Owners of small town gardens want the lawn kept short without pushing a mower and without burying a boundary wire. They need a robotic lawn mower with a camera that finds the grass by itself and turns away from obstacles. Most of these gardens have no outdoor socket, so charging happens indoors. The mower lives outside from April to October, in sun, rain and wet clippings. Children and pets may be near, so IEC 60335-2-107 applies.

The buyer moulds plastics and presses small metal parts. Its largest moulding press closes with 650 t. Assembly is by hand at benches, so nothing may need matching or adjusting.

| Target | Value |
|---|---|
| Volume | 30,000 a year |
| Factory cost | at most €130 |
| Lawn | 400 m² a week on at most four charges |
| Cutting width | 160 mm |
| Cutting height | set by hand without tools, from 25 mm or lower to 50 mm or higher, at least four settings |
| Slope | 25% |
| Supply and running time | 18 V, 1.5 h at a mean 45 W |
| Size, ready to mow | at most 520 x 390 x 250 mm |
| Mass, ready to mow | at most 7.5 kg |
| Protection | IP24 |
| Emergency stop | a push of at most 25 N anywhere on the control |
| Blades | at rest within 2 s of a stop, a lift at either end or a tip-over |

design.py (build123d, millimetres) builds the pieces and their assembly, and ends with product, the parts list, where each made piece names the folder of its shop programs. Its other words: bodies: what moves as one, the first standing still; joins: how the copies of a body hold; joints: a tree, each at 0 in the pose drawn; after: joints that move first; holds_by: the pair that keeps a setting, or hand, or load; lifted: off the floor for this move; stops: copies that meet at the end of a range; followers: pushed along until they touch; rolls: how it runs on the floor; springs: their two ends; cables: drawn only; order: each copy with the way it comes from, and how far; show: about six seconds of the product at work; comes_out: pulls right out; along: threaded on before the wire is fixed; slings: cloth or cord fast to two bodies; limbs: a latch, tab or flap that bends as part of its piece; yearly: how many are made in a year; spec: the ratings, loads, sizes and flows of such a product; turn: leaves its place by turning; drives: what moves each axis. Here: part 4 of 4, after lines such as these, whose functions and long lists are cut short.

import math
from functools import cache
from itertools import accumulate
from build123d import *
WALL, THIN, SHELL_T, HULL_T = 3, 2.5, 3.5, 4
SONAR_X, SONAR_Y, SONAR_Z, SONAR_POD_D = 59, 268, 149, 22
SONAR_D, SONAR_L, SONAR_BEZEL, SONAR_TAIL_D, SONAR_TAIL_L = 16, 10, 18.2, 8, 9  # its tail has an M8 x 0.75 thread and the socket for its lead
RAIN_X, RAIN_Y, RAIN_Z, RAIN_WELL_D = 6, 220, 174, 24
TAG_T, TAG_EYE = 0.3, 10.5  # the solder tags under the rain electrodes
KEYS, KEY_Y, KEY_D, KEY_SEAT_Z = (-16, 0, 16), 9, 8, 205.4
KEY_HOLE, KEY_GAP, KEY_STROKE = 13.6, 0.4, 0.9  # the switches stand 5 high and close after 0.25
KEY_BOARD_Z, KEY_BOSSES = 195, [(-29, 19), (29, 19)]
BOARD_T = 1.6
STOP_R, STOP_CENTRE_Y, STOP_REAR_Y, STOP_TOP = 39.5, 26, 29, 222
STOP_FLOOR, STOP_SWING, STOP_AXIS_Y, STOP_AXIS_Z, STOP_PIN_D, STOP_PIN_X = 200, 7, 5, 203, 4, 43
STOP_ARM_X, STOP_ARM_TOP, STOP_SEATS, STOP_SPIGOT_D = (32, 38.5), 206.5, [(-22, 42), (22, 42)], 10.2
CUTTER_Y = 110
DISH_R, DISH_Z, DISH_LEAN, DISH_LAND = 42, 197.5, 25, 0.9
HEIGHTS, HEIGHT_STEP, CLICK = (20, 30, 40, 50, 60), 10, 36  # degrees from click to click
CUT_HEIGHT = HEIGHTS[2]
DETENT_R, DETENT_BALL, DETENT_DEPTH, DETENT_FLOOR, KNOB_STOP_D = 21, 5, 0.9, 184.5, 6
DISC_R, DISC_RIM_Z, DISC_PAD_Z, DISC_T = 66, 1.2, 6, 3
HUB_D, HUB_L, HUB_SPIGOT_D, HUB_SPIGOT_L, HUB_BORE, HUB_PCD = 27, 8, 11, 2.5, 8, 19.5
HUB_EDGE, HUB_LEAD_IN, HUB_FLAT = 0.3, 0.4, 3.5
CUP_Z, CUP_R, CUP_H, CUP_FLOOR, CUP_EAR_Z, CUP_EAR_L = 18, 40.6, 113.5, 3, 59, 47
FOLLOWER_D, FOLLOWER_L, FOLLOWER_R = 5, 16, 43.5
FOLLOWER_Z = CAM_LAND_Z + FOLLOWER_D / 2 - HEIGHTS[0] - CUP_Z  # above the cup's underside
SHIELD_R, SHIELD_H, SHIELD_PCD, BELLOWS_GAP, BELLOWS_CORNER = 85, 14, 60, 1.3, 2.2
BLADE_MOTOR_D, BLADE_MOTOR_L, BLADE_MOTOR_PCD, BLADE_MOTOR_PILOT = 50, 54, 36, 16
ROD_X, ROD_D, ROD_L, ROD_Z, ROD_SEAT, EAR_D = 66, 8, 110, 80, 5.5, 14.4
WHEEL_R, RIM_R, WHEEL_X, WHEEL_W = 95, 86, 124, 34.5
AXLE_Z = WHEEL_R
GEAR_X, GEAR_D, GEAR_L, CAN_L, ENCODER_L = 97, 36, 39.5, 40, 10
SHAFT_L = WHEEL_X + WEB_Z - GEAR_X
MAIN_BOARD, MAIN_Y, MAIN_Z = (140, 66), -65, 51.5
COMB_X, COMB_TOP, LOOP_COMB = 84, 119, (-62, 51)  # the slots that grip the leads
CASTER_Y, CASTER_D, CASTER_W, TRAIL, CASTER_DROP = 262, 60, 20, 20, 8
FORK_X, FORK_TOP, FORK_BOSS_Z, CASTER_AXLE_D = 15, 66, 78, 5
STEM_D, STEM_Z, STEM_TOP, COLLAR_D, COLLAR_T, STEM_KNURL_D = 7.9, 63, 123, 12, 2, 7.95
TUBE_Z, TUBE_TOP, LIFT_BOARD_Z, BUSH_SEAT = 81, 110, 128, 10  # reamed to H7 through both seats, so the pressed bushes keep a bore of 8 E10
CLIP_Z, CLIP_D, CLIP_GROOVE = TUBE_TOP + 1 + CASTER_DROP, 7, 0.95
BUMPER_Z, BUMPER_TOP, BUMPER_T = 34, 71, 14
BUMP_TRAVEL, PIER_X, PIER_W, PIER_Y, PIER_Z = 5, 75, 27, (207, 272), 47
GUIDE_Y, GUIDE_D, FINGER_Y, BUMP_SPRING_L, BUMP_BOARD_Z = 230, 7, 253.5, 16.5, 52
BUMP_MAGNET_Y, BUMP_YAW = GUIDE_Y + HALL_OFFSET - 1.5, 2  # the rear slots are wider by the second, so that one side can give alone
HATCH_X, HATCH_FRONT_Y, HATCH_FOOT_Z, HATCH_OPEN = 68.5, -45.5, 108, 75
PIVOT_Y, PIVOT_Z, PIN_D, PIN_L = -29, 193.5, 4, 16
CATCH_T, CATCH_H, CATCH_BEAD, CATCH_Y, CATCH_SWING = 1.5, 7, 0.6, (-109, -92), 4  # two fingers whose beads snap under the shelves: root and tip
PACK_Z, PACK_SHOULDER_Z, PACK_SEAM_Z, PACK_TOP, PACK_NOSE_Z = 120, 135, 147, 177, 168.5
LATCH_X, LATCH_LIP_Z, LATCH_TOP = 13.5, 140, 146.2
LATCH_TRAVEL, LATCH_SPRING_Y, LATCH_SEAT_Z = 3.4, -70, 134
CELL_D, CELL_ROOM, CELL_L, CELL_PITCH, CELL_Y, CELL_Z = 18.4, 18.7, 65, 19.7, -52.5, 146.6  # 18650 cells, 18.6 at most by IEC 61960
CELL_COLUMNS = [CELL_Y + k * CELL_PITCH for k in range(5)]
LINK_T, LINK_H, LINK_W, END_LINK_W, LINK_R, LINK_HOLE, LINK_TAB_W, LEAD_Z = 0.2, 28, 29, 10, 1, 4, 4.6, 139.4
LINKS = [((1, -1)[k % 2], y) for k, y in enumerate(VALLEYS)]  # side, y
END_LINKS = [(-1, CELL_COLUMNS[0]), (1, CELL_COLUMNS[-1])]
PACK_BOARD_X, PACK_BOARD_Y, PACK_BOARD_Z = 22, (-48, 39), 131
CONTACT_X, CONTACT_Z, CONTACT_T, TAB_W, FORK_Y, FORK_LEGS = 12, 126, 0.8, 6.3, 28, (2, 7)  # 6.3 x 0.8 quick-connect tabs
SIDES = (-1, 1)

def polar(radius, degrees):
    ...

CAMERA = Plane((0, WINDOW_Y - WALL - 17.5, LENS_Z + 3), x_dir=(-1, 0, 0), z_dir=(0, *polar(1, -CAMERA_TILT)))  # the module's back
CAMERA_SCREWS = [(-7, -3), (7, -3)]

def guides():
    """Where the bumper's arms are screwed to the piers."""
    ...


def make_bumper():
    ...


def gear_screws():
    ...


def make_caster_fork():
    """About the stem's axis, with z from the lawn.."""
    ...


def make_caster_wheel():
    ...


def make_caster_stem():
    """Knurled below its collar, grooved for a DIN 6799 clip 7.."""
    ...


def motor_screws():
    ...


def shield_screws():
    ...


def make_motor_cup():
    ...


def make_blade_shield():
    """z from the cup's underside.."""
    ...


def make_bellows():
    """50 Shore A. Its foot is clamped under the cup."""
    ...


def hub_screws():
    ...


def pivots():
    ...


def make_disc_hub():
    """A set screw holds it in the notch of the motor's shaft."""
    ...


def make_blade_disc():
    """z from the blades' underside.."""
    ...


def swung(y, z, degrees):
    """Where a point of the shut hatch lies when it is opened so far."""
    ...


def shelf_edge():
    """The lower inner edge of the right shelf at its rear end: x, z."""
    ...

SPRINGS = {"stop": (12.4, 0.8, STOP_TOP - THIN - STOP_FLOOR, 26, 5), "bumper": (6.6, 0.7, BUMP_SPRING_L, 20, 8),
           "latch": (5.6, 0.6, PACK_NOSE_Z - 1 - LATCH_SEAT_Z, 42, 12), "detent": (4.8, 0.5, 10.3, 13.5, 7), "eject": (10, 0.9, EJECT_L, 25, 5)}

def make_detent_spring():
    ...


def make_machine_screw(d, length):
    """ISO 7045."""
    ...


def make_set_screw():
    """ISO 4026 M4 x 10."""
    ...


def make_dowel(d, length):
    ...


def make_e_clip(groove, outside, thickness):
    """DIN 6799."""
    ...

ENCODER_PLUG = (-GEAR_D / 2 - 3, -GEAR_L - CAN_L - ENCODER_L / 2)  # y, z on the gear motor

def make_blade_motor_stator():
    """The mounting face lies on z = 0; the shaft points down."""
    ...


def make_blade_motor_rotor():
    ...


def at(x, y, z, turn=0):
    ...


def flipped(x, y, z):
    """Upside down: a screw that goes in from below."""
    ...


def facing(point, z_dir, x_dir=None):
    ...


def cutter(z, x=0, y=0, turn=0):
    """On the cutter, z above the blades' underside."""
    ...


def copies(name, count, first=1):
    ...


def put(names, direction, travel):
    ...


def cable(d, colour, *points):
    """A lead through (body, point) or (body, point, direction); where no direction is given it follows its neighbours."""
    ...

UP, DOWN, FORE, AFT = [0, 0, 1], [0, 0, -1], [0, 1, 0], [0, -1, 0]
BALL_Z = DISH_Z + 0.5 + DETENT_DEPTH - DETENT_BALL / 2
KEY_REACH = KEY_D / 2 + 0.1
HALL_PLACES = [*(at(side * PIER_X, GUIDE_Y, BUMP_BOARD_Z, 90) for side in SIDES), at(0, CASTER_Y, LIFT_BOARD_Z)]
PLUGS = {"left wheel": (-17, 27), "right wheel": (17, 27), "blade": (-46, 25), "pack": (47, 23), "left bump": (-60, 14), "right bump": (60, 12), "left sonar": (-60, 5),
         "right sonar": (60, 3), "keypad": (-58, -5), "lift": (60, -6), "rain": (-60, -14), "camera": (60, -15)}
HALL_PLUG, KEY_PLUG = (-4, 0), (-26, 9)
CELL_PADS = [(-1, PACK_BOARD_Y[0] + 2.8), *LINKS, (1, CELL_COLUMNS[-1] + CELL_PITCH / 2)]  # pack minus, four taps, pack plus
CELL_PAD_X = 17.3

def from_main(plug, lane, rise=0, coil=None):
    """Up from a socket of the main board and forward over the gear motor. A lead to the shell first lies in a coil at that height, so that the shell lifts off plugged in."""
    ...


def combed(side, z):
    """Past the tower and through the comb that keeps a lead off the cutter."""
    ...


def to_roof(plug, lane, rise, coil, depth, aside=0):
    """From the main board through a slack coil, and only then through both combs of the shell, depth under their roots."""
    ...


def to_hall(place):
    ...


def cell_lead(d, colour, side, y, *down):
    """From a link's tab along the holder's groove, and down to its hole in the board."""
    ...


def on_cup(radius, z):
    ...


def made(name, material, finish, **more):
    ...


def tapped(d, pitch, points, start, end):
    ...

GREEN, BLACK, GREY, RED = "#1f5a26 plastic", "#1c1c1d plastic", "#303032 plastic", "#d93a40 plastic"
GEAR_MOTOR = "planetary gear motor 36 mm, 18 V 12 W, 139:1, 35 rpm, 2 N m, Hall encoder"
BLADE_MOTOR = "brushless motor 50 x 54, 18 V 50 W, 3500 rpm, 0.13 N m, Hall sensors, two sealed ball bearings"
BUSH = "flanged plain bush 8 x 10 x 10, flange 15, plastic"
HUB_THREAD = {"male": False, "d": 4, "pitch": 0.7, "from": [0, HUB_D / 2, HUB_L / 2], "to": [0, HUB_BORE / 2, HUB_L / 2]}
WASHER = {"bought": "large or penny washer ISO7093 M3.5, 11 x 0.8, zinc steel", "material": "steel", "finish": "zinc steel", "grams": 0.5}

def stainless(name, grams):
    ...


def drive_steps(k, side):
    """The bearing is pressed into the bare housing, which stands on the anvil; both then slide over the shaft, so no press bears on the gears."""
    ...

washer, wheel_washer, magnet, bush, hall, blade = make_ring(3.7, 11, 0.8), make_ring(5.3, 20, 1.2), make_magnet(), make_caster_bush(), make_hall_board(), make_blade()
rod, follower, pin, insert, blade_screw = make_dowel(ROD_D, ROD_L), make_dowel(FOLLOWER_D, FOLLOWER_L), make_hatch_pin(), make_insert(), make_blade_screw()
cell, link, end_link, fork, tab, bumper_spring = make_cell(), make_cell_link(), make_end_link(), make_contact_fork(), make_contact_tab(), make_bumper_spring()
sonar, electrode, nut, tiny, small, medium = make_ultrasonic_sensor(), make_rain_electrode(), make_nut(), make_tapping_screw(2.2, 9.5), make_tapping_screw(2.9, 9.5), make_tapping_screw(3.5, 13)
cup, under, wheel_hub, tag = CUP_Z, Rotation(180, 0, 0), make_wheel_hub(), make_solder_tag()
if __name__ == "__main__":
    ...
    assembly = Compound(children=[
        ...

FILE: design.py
        at(0, CUTTER_Y - DETENT_R, DETENT_FLOOR) * make_detent_spring(),  # Detent spring-1
        *[at(side * ROD_X, CUTTER_Y, ROD_Z) * rod for side in SIDES],  # Guide rod
        cutter(cup) * make_motor_cup(),  # Motor cup-1
        *[cutter(cup) * facing((0, side * (FOLLOWER_R - FOLLOWER_L), FOLLOWER_Z), (0, side, 0)) * follower for side in SIDES],  # Follower pin
        cutter(cup) * make_bellows(),  # Bellows-1
        cutter(cup) * make_blade_shield(),  # Blade shield-1
        *[cutter(cup - BELLOWS_GAP - THIN, x, y) * under * medium for x, y in shield_screws()],  # Shield screw
        cutter(cup + CUP_FLOOR) * make_blade_motor_stator(),  # Blade motor stator-1
        cutter(cup + CUP_FLOOR) * make_blade_motor_rotor(),  # Blade motor rotor-1
        *[cutter(cup, x, y) * under * make_machine_screw(3, 8) for x, y in motor_screws()],  # Blade motor screw
        cutter(DISC_PAD_Z + DISC_T) * make_disc_hub(),  # Disc hub-1
        cutter(DISC_PAD_Z + DISC_T) * facing((0, HUB_FLAT + 10, HUB_L / 2), FORE) * make_set_screw(),  # Hub screw-1
        cutter(0) * make_blade_disc(),  # Blade disc-1
        *[cutter(DISC_PAD_Z, x, y) * under * make_machine_screw(4, 10) for x, y in hub_screws()],  # Disc screw
        *[cutter(DISC_RIM_Z, x, y) * under * insert for x, y, _ in pivots()],  # Blade insert
        *[cutter(0, x, y, turn) * blade for x, y, turn in pivots()],  # Blade
        *[cutter(DISC_RIM_Z, x, y) * under * blade_screw for x, y, _ in pivots()],  # Blade screw
        at(0, CASTER_Y, 0) * make_caster_fork(),  # Caster fork-1
        at(0, CASTER_Y, STEM_Z) * make_caster_stem(),  # Caster stem-1
        facing((0, CASTER_Y - TRAIL, CASTER_D / 2), (1, 0, 0)) * make_caster_wheel(),  # Caster wheel-1
        facing((-FORK_X, CASTER_Y - TRAIL, CASTER_D / 2), (1, 0, 0)) * make_dowel(CASTER_AXLE_D, 2 * FORK_X),  # Caster axle-1
        *[place * bush for place in (flipped(0, CASTER_Y, TUBE_Z), at(0, CASTER_Y, TUBE_TOP))],  # Caster bush
        at(0, CASTER_Y, CLIP_Z, 90) * make_e_clip(CLIP_D, 14, 0.9),  # Caster clip-1
        at(0, CASTER_Y, STEM_TOP) * magnet,  # Lift magnet-1
        Location() * make_bumper(),  # Bumper-1
        *[facing((side * PIER_X, FINGER_Y, BUMPER_Z + WALL + SPRINGS["bumper"][0] / 2), FORE) * bumper_spring for side in SIDES],  # Bumper spring
        *[at(side * PIER_X, BUMP_MAGNET_Y, PIER_Z - 3.8) * magnet for side in SIDES],  # Bumper magnet
        *[flipped(x, y, BUMPER_Z - 0.2) * washer for x, y in guides()],  # Bumper washer
        *[flipped(x, y, BUMPER_Z - 1) * small for x, y in guides()],  # Bumper screw
    ])

product = {
    "name": "Robotic lawn mower with camera",
    "yearly": 30000,
    "pieces": {  # the plastics that stand in the sun are UV-stabilised grades
        **made("Chassis", "PP-GF30", BLACK), **made("Shell", "PP", GREEN), **made("Top panel", "ASA", "#1f2a23 plastic"), **made("Keypad", "silicone", "dark grey rubber"),
        **made("Stop paddle", "ASA", RED), **made("Camera window", "PC", "clear"), **made("Camera bracket", "galvanised steel DX51D", "zinc steel"),
        **made("Bay liner", "PP", GREEN), **made("Hatch", "PP", GREEN), **made("Pack socket", "PP V0", BLACK), **made("Contact tab", "brass C260", "tin"),
        **made("Pack base", "PC-ABS V0", BLACK), **made("Pack case", "PC-ABS V0", BLACK), **made("Pack latch", "acetal (POM)", RED),
        **made("Left holder", "PC-ABS V0", BLACK), **made("Right holder", "PC-ABS V0", BLACK), **made("Cam bearer", "galvanised steel DX51D", "zinc steel"),
        **made("Cell link", "steel DC01", "nickel"), **made("End link", "steel DC01", "nickel"), **made("Contact fork", "phosphor bronze", "tin", flexible=True),
        **made("Protection board", "FR4", "green"), **made("Main board", "FR4", "green"), **made("Keypad board", "FR4", "green"), **made("Hall board", "FR4", "green"),
        **made("Axle housing", "zinc", "zinc"), **made("Motor bracket", "PA6-GF30", BLACK),
        **made("Drive wheel", "PP", GREY), **made("Wheel cap", "PP", "#39423b plastic"),  # one grade, so that their snap holds wet or dry: a PP impact copolymer
        **made("Wheel hub", "sintered stainless steel", "stainless steel"),
        **made("Knob", "ASA", "#262b28 plastic"), **made("Knob cap", "rubber EPDM", "#262b28 rubber"), **made("Height cam", "acetal (POM)", "white plastic"),
        **made("Motor cup", "PP-GF30", BLACK), **made("Bellows", "rubber EPDM", "black rubber"), **made("Blade shield", "PP-GF30", BLACK),
        **made("Disc hub", "aluminium 6061-T6", "aluminium", threads=[*tapped(4, 0.7, hub_screws(), 0, HUB_L), HUB_THREAD]), **made("Blade disc", "PA6-GF30", BLACK), **made("Blade", "stainless steel 420", "stainless steel"),
        **made("Caster fork", "PA6-GF30", BLACK), **made("Caster wheel", "PA6", GREY), **made("Caster stem", "stainless steel 304", "stainless steel"), **made("Bumper", "PP", "#252526 plastic"),
        **{k: v for name in SPRINGS for k, v in made(f"{name.title()} spring", "stainless steel 304", "stainless steel").items()},
        "Gearbox": {"bought": GEAR_MOTOR, "material": "steel and zinc", "finish": "steel", "grams": 245, "threads": tapped(3, 0.5, gear_screws(), 0, -7)},
        "Wheel motor": {"bought": GEAR_MOTOR, "material": "zinc steel", "finish": "grey zinc steel", "grams": 235},
        "Wheel shaft": {"bought": GEAR_MOTOR, "material": "steel C45", "finish": "steel", "grams": 19, "threads": tapped(4, 0.7, [(0, 0)], SHAFT_L, SHAFT_L - 12)},
        "Blade motor stator": {"bought": BLADE_MOTOR, "material": "steel", "finish": "zinc steel", "grams": 345, "threads": tapped(3, 0.5, motor_screws(), 0, 7)},
        "Blade motor rotor": {"bought": BLADE_MOTOR, "material": "steel", "finish": "steel", "grams": 135},
        "Axle bearing outer": {"bought": "BEARING 688"}, "Axle bearing inner": {"bought": "BEARING 688"},
        "Shaft seal": {"bought": "rotary shaft seal 8 x 16 x 7, type A, nbr", "material": "rubber", "finish": "black rubber", "grams": 2.5},
        "Axle O-ring": {"bought": "ORING 22x2"}, "Spindle O-ring": {"bought": "ORING 12x2"}, "Hatch O-ring": {"bought": "ORING 4x2"}, "Hub screw": {"bought": "ISO4026 M4x10", "finish": "stainless steel"},
        "Window O-ring": {"bought": "ORING 19x1.5"}, "Sensor O-ring": {"bought": "ORING 16x1.5"}, "Panel O-ring": {"bought": "ORING 6x1.5"},
        "Socket seal": {"bought": "EPDM sponge tape 2 x 2, self-adhesive, cut to length", "material": "foam", "finish": "black foam", "grams": 0.3},  # it lies in a groove
        "Bay seal": {"bought": "EPDM sponge tape 2.5 x 2, self-adhesive, cut to length", "material": "foam", "finish": "black foam", "grams": 1},  # its backing holds it until the liner is in
        "Vent membrane": {"bought": "vent membrane 19 mm, ePTFE on a PP backing, for heat welding", "material": "PP", "finish": "white plastic", "grams": 0.1},
        "Cell pad": {"bought": "foam tape 20 x 0.8, self-adhesive, cut to length", "material": "foam", "finish": "black foam", "grams": 0.3},
        "Thermal pad": {"bought": "silicone gap pad 10 x 16 x 6, self-adhesive", "material": "silicone rubber", "finish": "grey rubber", "grams": 2},
        "Front seal": {"bought": "EPDM sponge cord 3.2 mm, cut to length", "material": "foam", "finish": "black foam", "grams": 3},
        "Rear seal": {"bought": "EPDM sponge cord 3.2 mm, cut to length", "material": "foam", "finish": "black foam", "grams": 2},
        "Camera": {"bought": "camera module with vision processor, 5 V 1.5 W, M12 lens, serial output", "material": "plastic", "finish": "black plastic", "grams": 9, "threads": tapped(2, 0.4, CAMERA_SCREWS, 0, 4.5)},
        "Ultrasonic sensor": {"bought": "sealed ultrasonic distance sensor 16 mm, 5 V 0.1 W, M8 x 0.75 tail with four-way socket", "material": "aluminium", "finish": "black paint", "grams": 5,
                              "threads": [{"male": True, "d": SONAR_TAIL_D, "pitch": 0.75, "from": [0, 0, 0], "to": [0, 0, -SONAR_TAIL_L]}]},
        "Sensor nut": {"bought": "thin panel nut M8x0.75, hexagon 10, 2 thick, brass", "material": "brass", "finish": "nickel", "grams": 0.7, "threads": tapped(SONAR_TAIL_D, 0.75, [(0, 0)], 0, 2)},
        "Cell": {"bought": "lithium-ion cell 18650, 3.6 V 2 Ah, nickel-plated steel can in a PET sleeve", "material": "steel", "finish": "nickel", "grams": 45}, "Detent ball": {"bought": "BALL 5", "finish": "stainless steel"},
        **{name: {"bought": "MAGNET 6x3"} for name in ("Stop magnet", "Lift magnet", "Bumper magnet")},  # each with its south pole toward its Hall switch
        "Guide rod": {"bought": "ISO2338 8x110", "finish": "stainless steel"}, "Follower pin": stainless("half-length grooved pin ISO 8745 5 x 16", 2.4),
        "Hatch pin": stainless("clevis pin 4 x 16 with a head and a groove for an E-clip", 1.8), "Hatch clip": {"bought": "DIN6799 3.2", "finish": "stainless steel"},
        "Caster axle": stainless("pin 5 x 30, knurled at one end", 4.6),
        "Caster bush": {"bought": BUSH, "material": "acetal (POM)", "finish": "grey plastic", "grams": 0.5}, "Caster clip": {"bought": "DIN6799 7"},
        "Blade insert": {"bought": "INSERT M4x6"},
        "Blade screw": {"bought": "shoulder screw DIN 923 M4, shoulder 5.5 x 1.2, stainless", "material": "stainless steel", "finish": "stainless steel", "grams": 1.6,
                        "threads": [{"male": True, "d": 4, "pitch": 0.7, "from": [0, 0, 0], "to": [0, 0, -5]}]},
        "Rain electrode": {"bought": "ISO7380 M3x8", "finish": "stainless steel"}, "Electrode nut": {"bought": "ISO4032 M3", "finish": "stainless steel"},
        "Electrode washer": {"bought": "NYLON M3"}, "Solder tag": {"bought": "solder tag M3, straight", "material": "brass, tinned", "finish": "tinned", "grams": 0.105},
        "Bumper washer": WASHER, "Wheel washer": {**WASHER, "bought": "large or penny washer M5, 20 x 1.2, zinc steel", "grams": 2.7},
        "Shell screw": {"bought": "TAPPING 4.2x16"}, "Knob screw": {"bought": "TAPPING 2.9x13"},
        **{f"{name} screw": {"bought": "TAPPING 3.5x13"} for name in ("Housing", "Bracket", "Shield", "Bearer")},
        **{f"{name} screw": {"bought": "TAPPING 2.9x9.5"} for name in ("Panel", "Keypad", "Liner", "Camera bracket", "Main board", "Hall board", "Bumper")},
        "Socket screw": {"bought": "TAPPING 2.9x9.5", "finish": "blackened steel"},
        "Pack screw": {"bought": "TAPPING 2.2x9.5"},
        # These, the hub's set screw and the blade screws come with a locking patch on their threads
        "Camera screw": {"bought": "ISO7045 M2x5"}, "Gearbox screw": {"bought": "ISO7045 M3x10"}, "Blade motor screw": {"bought": "ISO7045 M3x8"},
        "Wheel screw": {"bought": "ISO7045 M4x12"}, "Disc screw": {"bought": "ISO7045 M4x10", "finish": "stainless steel"},
    },
    "bodies": {
        "frame": ["Chassis-1"],
        **{f"{name} wheel": [f"{piece}-{k}" for piece in ("Drive wheel", "Wheel hub", "Wheel cap", "Wheel shaft", "Wheel washer", "Wheel screw", "Axle bearing inner")] for k, name in ((1, "left"), (2, "right"))},
        "knob": ["Knob-1", "Knob cap-1", "Knob screw-1", "Height cam-1"],
        "detent": ["Detent ball-1"],
        "deck": ["Motor cup-1", "Bellows-1", "Blade motor stator-1", "Blade shield-1", *copies("Follower pin", 2), *copies("Shield screw", 3), *copies("Blade motor screw", 4)],
        "disc": ["Blade disc-1", "Blade motor rotor-1", "Disc hub-1", "Hub screw-1", *copies("Disc screw", 3), *copies("Blade insert", 3), *copies("Blade screw", 3)],
        **{f"blade {k}": [f"Blade-{k}"] for k in (1, 2, 3)},
        "caster": ["Caster fork-1", "Caster stem-1", "Caster axle-1", "Caster clip-1", "Lift magnet-1"],
        "caster wheel": ["Caster wheel-1"],
        "bumper": ["Bumper-1", *copies("Bumper magnet", 2)],
        "stop": ["Stop paddle-1", "Stop magnet-1"],
        "hatch": ["Hatch-1", *copies("Hatch pin", 2), *copies("Hatch clip", 2)],
        "pack": ["Pack base-1", "Pack case-1", "Protection board-1", "Latch spring-1", "Cell pad-1", "Thermal pad-1", *copies("Pack screw", 4), *copies("Cell", 10), *copies("Cell link", 4), *copies("End link", 2),
                 "Left holder-1", "Right holder-1", *copies("Contact fork", 2)],
        "latch": ["Pack latch-1"],
    },
    "joins": [
        *([name, "Chassis-1", "press"] for name in (*copies("Guide rod", 2), *copies("Caster bush", 2))),
        ["Camera window-1", "Shell-1", "snap"], ["Eject spring-1", "Pack socket-1", "press"],
        ["Vent membrane-1", "Chassis-1", "weld"],  # heat-welded round its rim
        ["Cell pad-1", "Pack case-1", "glue"], ["Thermal pad-1", "Protection board-1", "glue"],  # by their own backing
        *([f"{name}-{k}", f"Axle housing-{k}", "press"] for name in ("Axle bearing outer", "Shaft seal") for k in (1, 2)),
        *([f"Axle bearing inner-{k}", f"Wheel shaft-{k}", "glue"] for k in (1, 2)),  # anaerobic retaining compound, steel on steel, so that the ring doesn't creep
        *([f"Wheel cap-{k}", f"Drive wheel-{k}", "snap"] for k in (1, 2)),
        *([name, "Motor cup-1", "press"] for name in copies("Follower pin", 2)),
        *([name, "Blade disc-1", "press"] for name in copies("Blade insert", 3)),  # knurled, and melted in with a hot tip
        ["Caster stem-1", "Caster fork-1", "press"], ["Caster axle-1", "Caster fork-1", "press"], ["Lift magnet-1", "Caster stem-1", "glue"],
        *([name, "Bumper-1", "press"] for name in copies("Bumper magnet", 2)), ["Stop magnet-1", "Stop paddle-1", "glue"], ["Knob cap-1", "Knob-1", "press"],
        *([name, "Hatch-1", "press"] for name in copies("Hatch pin", 2)), *([name, "Pack socket-1", "snap"] for name in copies("Contact tab", 2)),
        *([name, "Protection board-1", "solder"] for name in copies("Contact fork", 2)),
        *([f"Cell link-{k + 1}", name, "weld"] for k in range(4) for name in copies("Cell", 4, 2 * k + 1)),  # resistance spot welds
        *([f"End link-{k + 1}", name, "weld"] for k in range(2) for name in copies("Cell", 2, 8 * k + 1)),
    ],
    "joints": [
        *({"name": f"{name} wheel", "type": "hinge", "on": "frame", "moves": f"{name} wheel", "at": [side * WHEEL_X, 0, AXLE_Z], "axis": [-1, 0, 0]} for side, name in zip(SIDES, ("left", "right"))),
        {"name": "knob", "type": "hinge", "on": "frame", "moves": "knob", "at": [0, CUTTER_Y, DISH_Z], "axis": DOWN, "range": [-2 * CLICK, 2 * CLICK], "holds_by": ["Detent ball-1", "Knob-1"]},
        {"name": "detent", "type": "slide", "on": "frame", "moves": "detent", "at": [0, CUTTER_Y - DETENT_R, BALL_Z], "axis": UP, "range": [-1.2, 0]},
        {"name": "lift", "type": "slide", "on": "frame", "moves": "deck", "at": [ROD_X, CUTTER_Y, CUT_HEIGHT + CUP_Z + CUP_EAR_Z], "axis": UP, "range": [HEIGHTS[0] - CUT_HEIGHT, HEIGHTS[-1] - CUT_HEIGHT]},
        {"name": "disc", "type": "hinge", "on": "deck", "moves": "disc", "at": [0, CUTTER_Y, CUT_HEIGHT + CUP_Z], "axis": UP},
        *({"name": f"blade {k}", "type": "hinge", "on": "disc", "moves": f"blade {k}", "at": [x, CUTTER_Y + y, CUT_HEIGHT], "axis": UP} for k, (x, y, _) in enumerate(pivots(), 1)),
        {"name": "caster", "type": "turn-slide", "on": "frame", "moves": "caster", "at": [0, CASTER_Y, TUBE_Z], "axis": DOWN, "range": {"slide": [0, CASTER_DROP], "turn": [-180, 180]}, "lifted": True},
        {"name": "caster wheel", "type": "hinge", "on": "caster", "moves": "caster wheel", "at": [0, CASTER_Y - TRAIL, CASTER_D / 2], "axis": [-1, 0, 0]},
        # Struck at a corner the bumper also swings in its slots, and only that side gives
        {"name": "bumper", "type": "slide", "on": "frame", "moves": "bumper", "at": [PIER_X, GUIDE_Y, BUMPER_Z], "axis": AFT, "range": [0, BUMP_TRAVEL]},
        {"name": "stop", "type": "hinge", "on": "frame", "moves": "stop", "at": [0, STOP_AXIS_Y, STOP_AXIS_Z], "axis": [-1, 0, 0], "range": [0, STOP_SWING]},
        {"name": "hatch", "type": "hinge", "on": "frame", "moves": "hatch", "at": [0, PIVOT_Y, PIVOT_Z], "axis": [1, 0, 0], "range": [0, HATCH_OPEN], "holds_by": ["Hatch O-ring-1", "Hatch-1"]},
        {"name": "pack", "type": "slide", "on": "frame", "moves": "pack", "at": [0, 0, PACK_Z], "axis": AFT, "range": [0, 110], "comes_out": True, "after": {"latch": LATCH_TRAVEL}},
        {"name": "latch", "type": "slide", "on": "pack", "moves": "latch", "at": [0, LATCH_SPRING_Y, LATCH_LIP_Z], "axis": UP, "range": [0, LATCH_TRAVEL]},
    ],
    "stops": [
        *({"joint": "knob", "at": end * 2 * CLICK, "between": ["Knob-1", "Shell-1"]} for end in SIDES),
        *({"joint": "bumper", "at": end, "between": ["Bumper-1", "Chassis-1"]} for end in (0, BUMP_TRAVEL)),
        {"joint": "stop", "at": 0, "between": ["Stop paddle-1", "Top panel-1"]}, {"joint": "stop", "at": STOP_SWING, "between": ["Stop paddle-1", "Shell-1"]},
        *({"joint": "hatch", "at": end, "between": ["Hatch-1", "Bay liner-1"]} for end in (0, HATCH_OPEN)),
        {"joint": "caster.slide", "at": 0, "between": ["Caster stem-1", "Caster bush-1"]}, {"joint": "caster.slide", "at": CASTER_DROP, "between": ["Caster clip-1", "Caster bush-2"]},
        {"joint": "latch", "at": 0, "between": ["Pack latch-1", "Pack base-1"]}, {"joint": "latch", "at": LATCH_TRAVEL, "between": ["Pack latch-1", "Pack case-1"]},
        {"joint": "pack", "at": 0, "between": ["Pack base-1", "Pack socket-1"]},
    ],
    "followers": [{"joint": "lift", "between": ["Follower pin-1", "Height cam-1"], "toward": -1}, {"joint": "detent", "between": ["Detent ball-1", "Knob-1"], "toward": 1},
                  *({"joint": f"{name} catch", "between": [f"{name} catch", "Bay liner-1"], "toward": -1} for name in ("left", "right"))],
    "drives": [
        *({"joint": f"{name} wheel", "by": [f"Gearbox-{k}", f"Wheel shaft-{k}"], "rated": 2, "peak": 4.5, "speed": 210} for k, name in ((1, "left"), (2, "right"))),
        {"joint": "disc", "by": ["Blade motor stator-1", "Blade motor rotor-1"], "rated": 0.13, "peak": 0.2, "speed": 21000},
    ],
    "rolls": {"along": FORE, "wheels": [["left wheel", "Drive wheel-1"], ["right wheel", "Drive wheel-2"], ["caster wheel", "Caster wheel-1"]]},
    "limbs": [*({"name": f"key {k}", "of": "Keypad-1", "box": [[x - KEY_REACH, KEY_Y - KEY_REACH, KEY_SEAT_Z - 6], [x + KEY_REACH, KEY_Y + KEY_REACH, KEY_SEAT_Z + 7.5]],
                 "at": [x, KEY_Y - KEY_REACH, KEY_SEAT_Z + 4], "axis": [-1, 0, 0], "range": [0, round(math.degrees(KEY_STROKE / KEY_REACH))]} for k, x in enumerate(KEYS, 1)),
              *({"name": f"{name} catch", "of": "Hatch-1", "box": [[side * x - 4, CATCH_Y[0] + 1, z - CATCH_H - 1], [side * x + 4, CATCH_Y[1] + 1, z + 2]],
                 "at": [side * (x - 1), *swung(CATCH_Y[0] + 1, z, HATCH_OPEN)], "axis": [0, *(side * v for v in polar(1, 90 - HATCH_OPEN))], "range": [0, CATCH_SWING]}
                for side, name in zip(SIDES, ("left", "right")) for x, z in [shelf_edge()])],
    "slings": [["Bellows-1", "frame", "deck"]],
    "springs": [
        *({"copy": f"Stop spring-{k}", "from": ["frame", [x, y, STOP_FLOOR]], "to": ["stop", [x, y, STOP_TOP - THIN]]} for k, (x, y) in enumerate(STOP_SEATS, 1)),
        {"copy": "Detent spring-1", "from": ["frame", [0, CUTTER_Y - DETENT_R, DETENT_FLOOR]], "to": ["detent", [0, CUTTER_Y - DETENT_R, DETENT_FLOOR + SPRINGS["detent"][2]]]},
        {"copy": "Latch spring-1", "from": ["latch", [0, LATCH_SPRING_Y, LATCH_SEAT_Z]], "to": ["pack", [0, LATCH_SPRING_Y, PACK_NOSE_Z - 1]]},
        *({"copy": f"Bumper spring-{k}", "from": ["frame", [side * PIER_X, FINGER_Y, z]], "to": ["bumper", [side * PIER_X, FINGER_Y + BUMP_SPRING_L, z]]}
          for k, side in enumerate(SIDES, 1) for z in [BUMPER_Z + WALL + SPRINGS["bumper"][0] / 2]),
    ],
    # Supply: 18 V (21 V full), 9.5 A at most, from the 5S2P pack through its protection board with its 15 A fuse, the forks and tabs, two leads of 1.5 mm2 soldered to
    #   the tabs, the main board's 10 A fuse and its main switch, a P-channel transistor. The power key closes that, the controller holds it and lets go to switch off; then all is dead but the key.
    #   5 V, 1 A from the main board's step-down converter: camera, ultrasonic sensors, Hall switches, buzzer. 3.3 V, 0.2 A from its regulator: controller, tilt sensor, encoders.
    # Wheel motors, 1 A rated and 2 A peak each: one DRV8871 bridge each; motor and two-channel encoder share a six-core lead. They start over 0.6 s, which keeps the nose down on a slope of 30%.
    #   At a stop, pull-ups take both inputs of each bridge high, which shorts the windings.
    # Blade motor, 3.3 A rated and 5 A peak: a DRV8316 three-phase bridge that limits at 5 A, reports its current and faults and can be reset; phases and Hall sensors share an eight-core lead
    #   with a loop for the lift. At a stop the bridge opens, and a 2.2 ohm resistor brakes the disc with 4 A at most; under 1,400 rpm the bridge's low sides short the windings, with 5 A at most.
    # Stop paddle and lift magnet: Hall switches on the keypad board and over the caster, each closed only while its magnet is near, so a broken core or a lost magnet stops the mower too.
    #   Either one, or the tilt sensor, clears a latch that shuts the buffer ahead of all three drivers, in hardware; only the start key sets it again.
    #   The switches close at 35 mT at most and open at 15 at least: the paddle's magnet gives 158 up and 2 pressed, the caster's 114 standing and 10 lifted, the bumper's 44 at rest and 7 struck.
    # Bumper: two Hall boards, three cores each. Keys: the keypad lead. Camera and ultrasonic sensors: four cores each. Rain electrodes: one core each, to an analogue input.
    "cables": [
        *(cable(4, "grey", ("frame", (side * (GEAR_X + ENCODER_PLUG[1]), 0, AXLE_Z + ENCODER_PLUG[0]), DOWN), ("frame", (side * 15, -18, MAIN_Z + 5.5), AFT),
                ("frame", (PLUGS[f"{name} wheel"][0], MAIN_Y + MAIN_BOARD[1] / 2, MAIN_Z + 5), AFT)) for side, name in zip(SIDES, ("left", "right"))),
        cable(5, "black", *from_main("blade", -58, 3), *(("frame", (LOOP_COMB[0], LOOP_COMB[1] + end * 7, COMB_TOP - 4), FORE) for end in SIDES), ("frame", (-66, 73, 132), UP),
              ("frame", (-54, 68, 162), (1, -0.2, 0)), ("deck", on_cup(51, 84), DOWN), ("deck", on_cup(39, 56), (0.7, 0.7, -1)), ("deck", on_cup(BLADE_MOTOR_D / 2, 45), (0.7, 0.7, -0.6))),
        cable(2.6, "red", *from_main("pack", 50, 0, 74), ("frame", (49, 40, CONTACT_Z), FORE), ("frame", (33, 57, CONTACT_Z), (-1, 0, 0)), ("frame", (CONTACT_X + TAB_W / 2, 57, CONTACT_Z), (-1, 0, 0))),
        cable(2.6, "black", *from_main("pack", 51, 5, 77), ("frame", (50, 42, CONTACT_Z + 6), FORE), ("frame", (30, 58, CONTACT_Z + 7), (-1, 0, 0)), ("frame", (TAB_W / 2 - CONTACT_X, 57, CONTACT_Z), (-1, 0, -0.2))),
        *(cable(4, "orange", *from_main(f"{name} bump", side * 74), *combed(side, 102), ("frame", (side * PIER_X, 195, 103), FORE), ("frame", to_hall(place), DOWN))
          for side, name, place in zip(SIDES, ("left", "right"), HALL_PLACES)),
        cable(4, "orange", *from_main("lift", 66), *combed(1, 106), ("frame", (66, 168, 116)), ("frame", (4, 226, 137)), ("frame", (HALL_PLUG[0], 249, 141), FORE), ("frame", to_hall(HALL_PLACES[2]), (0, 1, -1))),
        *(cable(4, "white", *to_roof(f"{name} sonar", side * 68, 4, 81, 10), ("frame", (side * 76, 165, 170)), ("frame", (side * SONAR_X, SONAR_Y - 2 - SONAR_L - SONAR_TAIL_L, SONAR_Z), FORE))
          for side, name in zip(SIDES, ("left", "right"))),
        cable(4, "grey", *to_roof("camera", 58, 9, 85, 14), ("frame", (68, 164, 164)), ("frame", (26, 202, 144)), ("frame", (26, 256, 139), FORE),
              ("frame", (13, 271, 139), (-1, 0.1, 0)), ("frame", CAMERA.from_local_coords((0, -10, 3)), (-0.3, 0, 1))),
        *(cable(1.4, "yellow", *to_roof("rain", -62 + side, 10, 76 + side, 7, 0.75 * side), ("frame", (-66, 164, 172 + side)), ("frame", (-20 + 4 * side, 196, 158)),
                ("frame", (side * RAIN_X, RAIN_Y - TAG_EYE, RAIN_Z - WALL - TAG_T), UP)) for side in SIDES),
        cable(4, "white", *from_main("keypad", -58, 16, 85)[:-1], ("frame", (-60, -8, 140)), ("frame", (-54, 11, 176)), ("frame", (KEY_PLUG[0] - 4, KEY_PLUG[1], KEY_BOARD_Z - BOARD_T - 2.5), (1, 0, 0))),
        cell_lead(2, "black", -1, CELL_COLUMNS[0] - CELL_PITCH / 2, ("pack", (-CELL_PAD_X, CELL_Y - 2, LEAD_Z - 4.2), (0, 1, -0.15)), ("pack", (-CELL_PAD_X, CELL_PADS[0][1], PACK_BOARD_Z + BOARD_T), (0, 1, -0.8))),
        cell_lead(2, "red", *CELL_PADS[-1]), *(cell_lead(1, "blue", *link) for link in LINKS),
    ],
    "order": [
        {"put": ["Chassis-1"]}, put("Vent membrane-1", UP, 130), put(copies("Guide rod", 2), UP, 100), put("Caster bush-1", DOWN, 50), put("Caster bush-2", UP, 80),
        {"group": "caster", "steps": [{"put": ["Caster fork-1"]}, put("Caster stem-1", UP, 25), put("Caster wheel-1", DOWN, 50), put("Caster axle-1", [1, 0, 0], 40)]},
        put("@caster", DOWN, 90), put("Caster clip-1", AFT, 30), put("Lift magnet-1", UP, 50), put(copies("Hall board", 3), UP, 130), put(copies("Hall board screw", 6), UP, 130),
        {"group": "bumper", "steps": [{"put": ["Bumper-1"]}, put(copies("Bumper magnet", 2), UP, 35), put(copies("Bumper spring", 2), UP, 35)]},
        put("@bumper", DOWN, 50), put(copies("Bumper washer", 4), DOWN, 20), put(copies("Bumper screw", 4), DOWN, 25),
        put("Bellows-1", DOWN, 70),
        {"group": "cutter", "steps": [{"put": ["Motor cup-1"]}, put(["Blade motor stator-1", "Blade motor rotor-1"], UP, 135), put(copies("Blade motor screw", 4), DOWN, 25),
                                      put("Disc hub-1", DOWN, 20), put("Hub screw-1", FORE, 40), put("Cam bearer-1", UP, 40), put("Height cam-1", UP, 40),
                                      put("Follower pin-1", AFT, 25), put("Follower pin-2", FORE, 25)]},
        put("@cutter", UP, 155), put(copies("Bearer screw", 2), UP, 80), put("Blade shield-1", DOWN, 60), put(copies("Shield screw", 3), DOWN, 40),
        {"group": "disc", "steps": [{"put": ["Blade disc-1"]}, put(copies("Blade insert", 3), DOWN, 15), put(copies("Blade", 3), DOWN, 10), put(copies("Blade screw", 3), DOWN, 15)]},
        put("@disc", DOWN, 50), put(copies("Disc screw", 3), DOWN, 30),
        put("Main board-1", UP, 130), put(copies("Main board screw", 4), UP, 130),
        *drive_steps(1, -1), put("@drive 1", UP, 110), *drive_steps(2, 1), put("@drive 2", UP, 110), put(copies("Housing screw", 4), UP, 100),
        put("Motor bracket-1", UP, 100), put(copies("Bracket screw", 2), UP, 100), put(["Front seal-1", "Rear seal-1"], UP, 130), put("Spindle O-ring-1", UP, 30),
        {"group": "socket", "steps": [{"put": ["Pack socket-1"]}, put(copies("Contact tab", 2), AFT, 120), put("Eject spring-1", AFT, 125), put("Socket seal-1", AFT, 10)]},
        {"group": "bay", "steps": [{"put": ["Bay liner-1"]}, put("@socket", FORE, 70), put(copies("Socket screw", 2, 1), AFT, 80), put(copies("Socket screw", 2, 3), AFT, 80),
                                   put("Hatch O-ring-1", [-1, 0, 0], 30), put("Hatch O-ring-2", [1, 0, 0], 30),
                                   {"put": ["Hatch-1"], "path": [[0, 0, -2], [0, -26, 0], [0, 0, 60]]}, put("Hatch pin-1", [-1, 0, 0], 35), put("Hatch pin-2", [1, 0, 0], 35), put(copies("Hatch clip", 2), FORE, 45)]},
        {"group": "paddle", "steps": [{"put": ["Stop paddle-1"]}, put("Stop magnet-1", DOWN, 20)]},
        {"group": "panel", "steps": [{"put": ["Top panel-1"]}, put(copies("Panel O-ring", 4), DOWN, 15)]},
        *({"group": f"sensor {k}", "steps": [{"put": [f"Ultrasonic sensor-{k}"]}, put(f"Sensor O-ring-{k}", AFT, 25)]} for k in (1, 2)),
        {"group": "camera", "steps": [{"put": ["Camera bracket-1"]}, put("Camera-1", list(CAMERA.z_dir), 20), put(copies("Camera screw", 2), list(-CAMERA.z_dir), 30)]},
        {"group": "shell", "steps": [
            {"put": ["Shell-1"]}, put("Keypad-1", UP, 20), put(copies("Stop spring", 2), UP, 25), put("@paddle", UP, 35), put("@panel", UP, 50), put(copies("Panel screw", 4), DOWN, 130),
            put("Keypad board-1", DOWN, 130), put(copies("Keypad screw", 2), DOWN, 130), put("@camera", DOWN, 100), put(copies("Camera bracket screw", 2), DOWN, 90),
            put("Window O-ring-1", FORE, 80), put("Camera window-1", FORE, 80), put("@sensor 1", FORE, 90), put("@sensor 2", FORE, 90),
            {"put": copies("Sensor nut", 2), "path": [[0, -15, 0], [0, 0, -90]]},
            put(copies("Electrode washer", 2), UP, 55), put(copies("Rain electrode", 2), UP, 55), put(copies("Solder tag", 2), DOWN, 100), put(copies("Electrode nut", 2), DOWN, 100),
            put("Bay seal-1", UP, 120), {"put": ["@bay"], "path": [[0, -15, 0], [0, 0, 1], [0, -190, 0]]}, put(copies("Liner screw", 4), DOWN, 130)]},
        put("@shell", UP, 140), put(copies("Shell screw", 6), DOWN, 170),
        put("Detent spring-1", UP, 45), put("Detent ball-1", UP, 35), put("Knob-1", UP, 35), put("Knob screw-1", UP, 35), put("Knob cap-1", UP, 20),
        *(put(f"{name}-{k}", [side, 0, 0], 50) for k, side in enumerate(SIDES, 1) for name in ("Wheel hub", "Drive wheel", "Wheel washer", "Wheel screw", "Wheel cap")),
        {"group": "protection", "steps": [{"put": ["Protection board-1"]}, put(copies("Contact fork", 2), DOWN, 15), put("Thermal pad-1", UP, 20)]},

        # The core is welded and its six leads are soldered while it lies open on the bench, minus first; only then does it go into the base
        {"group": "core", "steps": [{"put": ["Left holder-1"]}, put("@protection", [1, 0, 0], 20), *(put(name, [1, 0, 0], 70) for name in copies("Cell", 10)), put("Right holder-1", [1, 0, 0], 20),
                                    *(put(f"Cell link-{k}", [side, 0, 0], 10) for k, (side, _) in enumerate(LINKS, 1)), *(put(f"End link-{k}", [side, 0, 0], 10) for k, (side, _) in enumerate(END_LINKS, 1))]},
        {"group": "case", "steps": [{"put": ["Pack case-1"]}, put("Cell pad-1", DOWN, 35)]},
        {"group": "pack", "steps": [{"put": ["Pack base-1"]}, put("Pack latch-1", UP, 35), put("Latch spring-1", UP, 20), put("@core", UP, 50), put("@case", UP, 35), put(copies("Pack screw", 4), UP, 45)]},
        put("@pack", AFT, 200),
    ],
    "show": [
        {"move": {"hatch": HATCH_OPEN}, "seconds": 1},
        {"move": {"knob": -2 * CLICK}, "seconds": 0.8},
        {"move": {"roll": 500, "disc": 2880}, "seconds": 2.4, "steady": True},
        {"move": {"bumper": BUMP_TRAVEL}, "seconds": 0.2},
        {"move": {"bumper": 0, "roll": 300, "disc": 4320}, "seconds": 1, "steady": True},
        {"move": {"stop": STOP_SWING}, "seconds": 0.3},
        {"move": {"stop": 0, "knob": 2 * CLICK, "hatch": 0}, "seconds": 1},
    ],
    "spec": {"size": [350, 470, None], "grams": 6500, "volts": 18, "watts": 45, "ip": 24, "run_hours": 1.5},
}
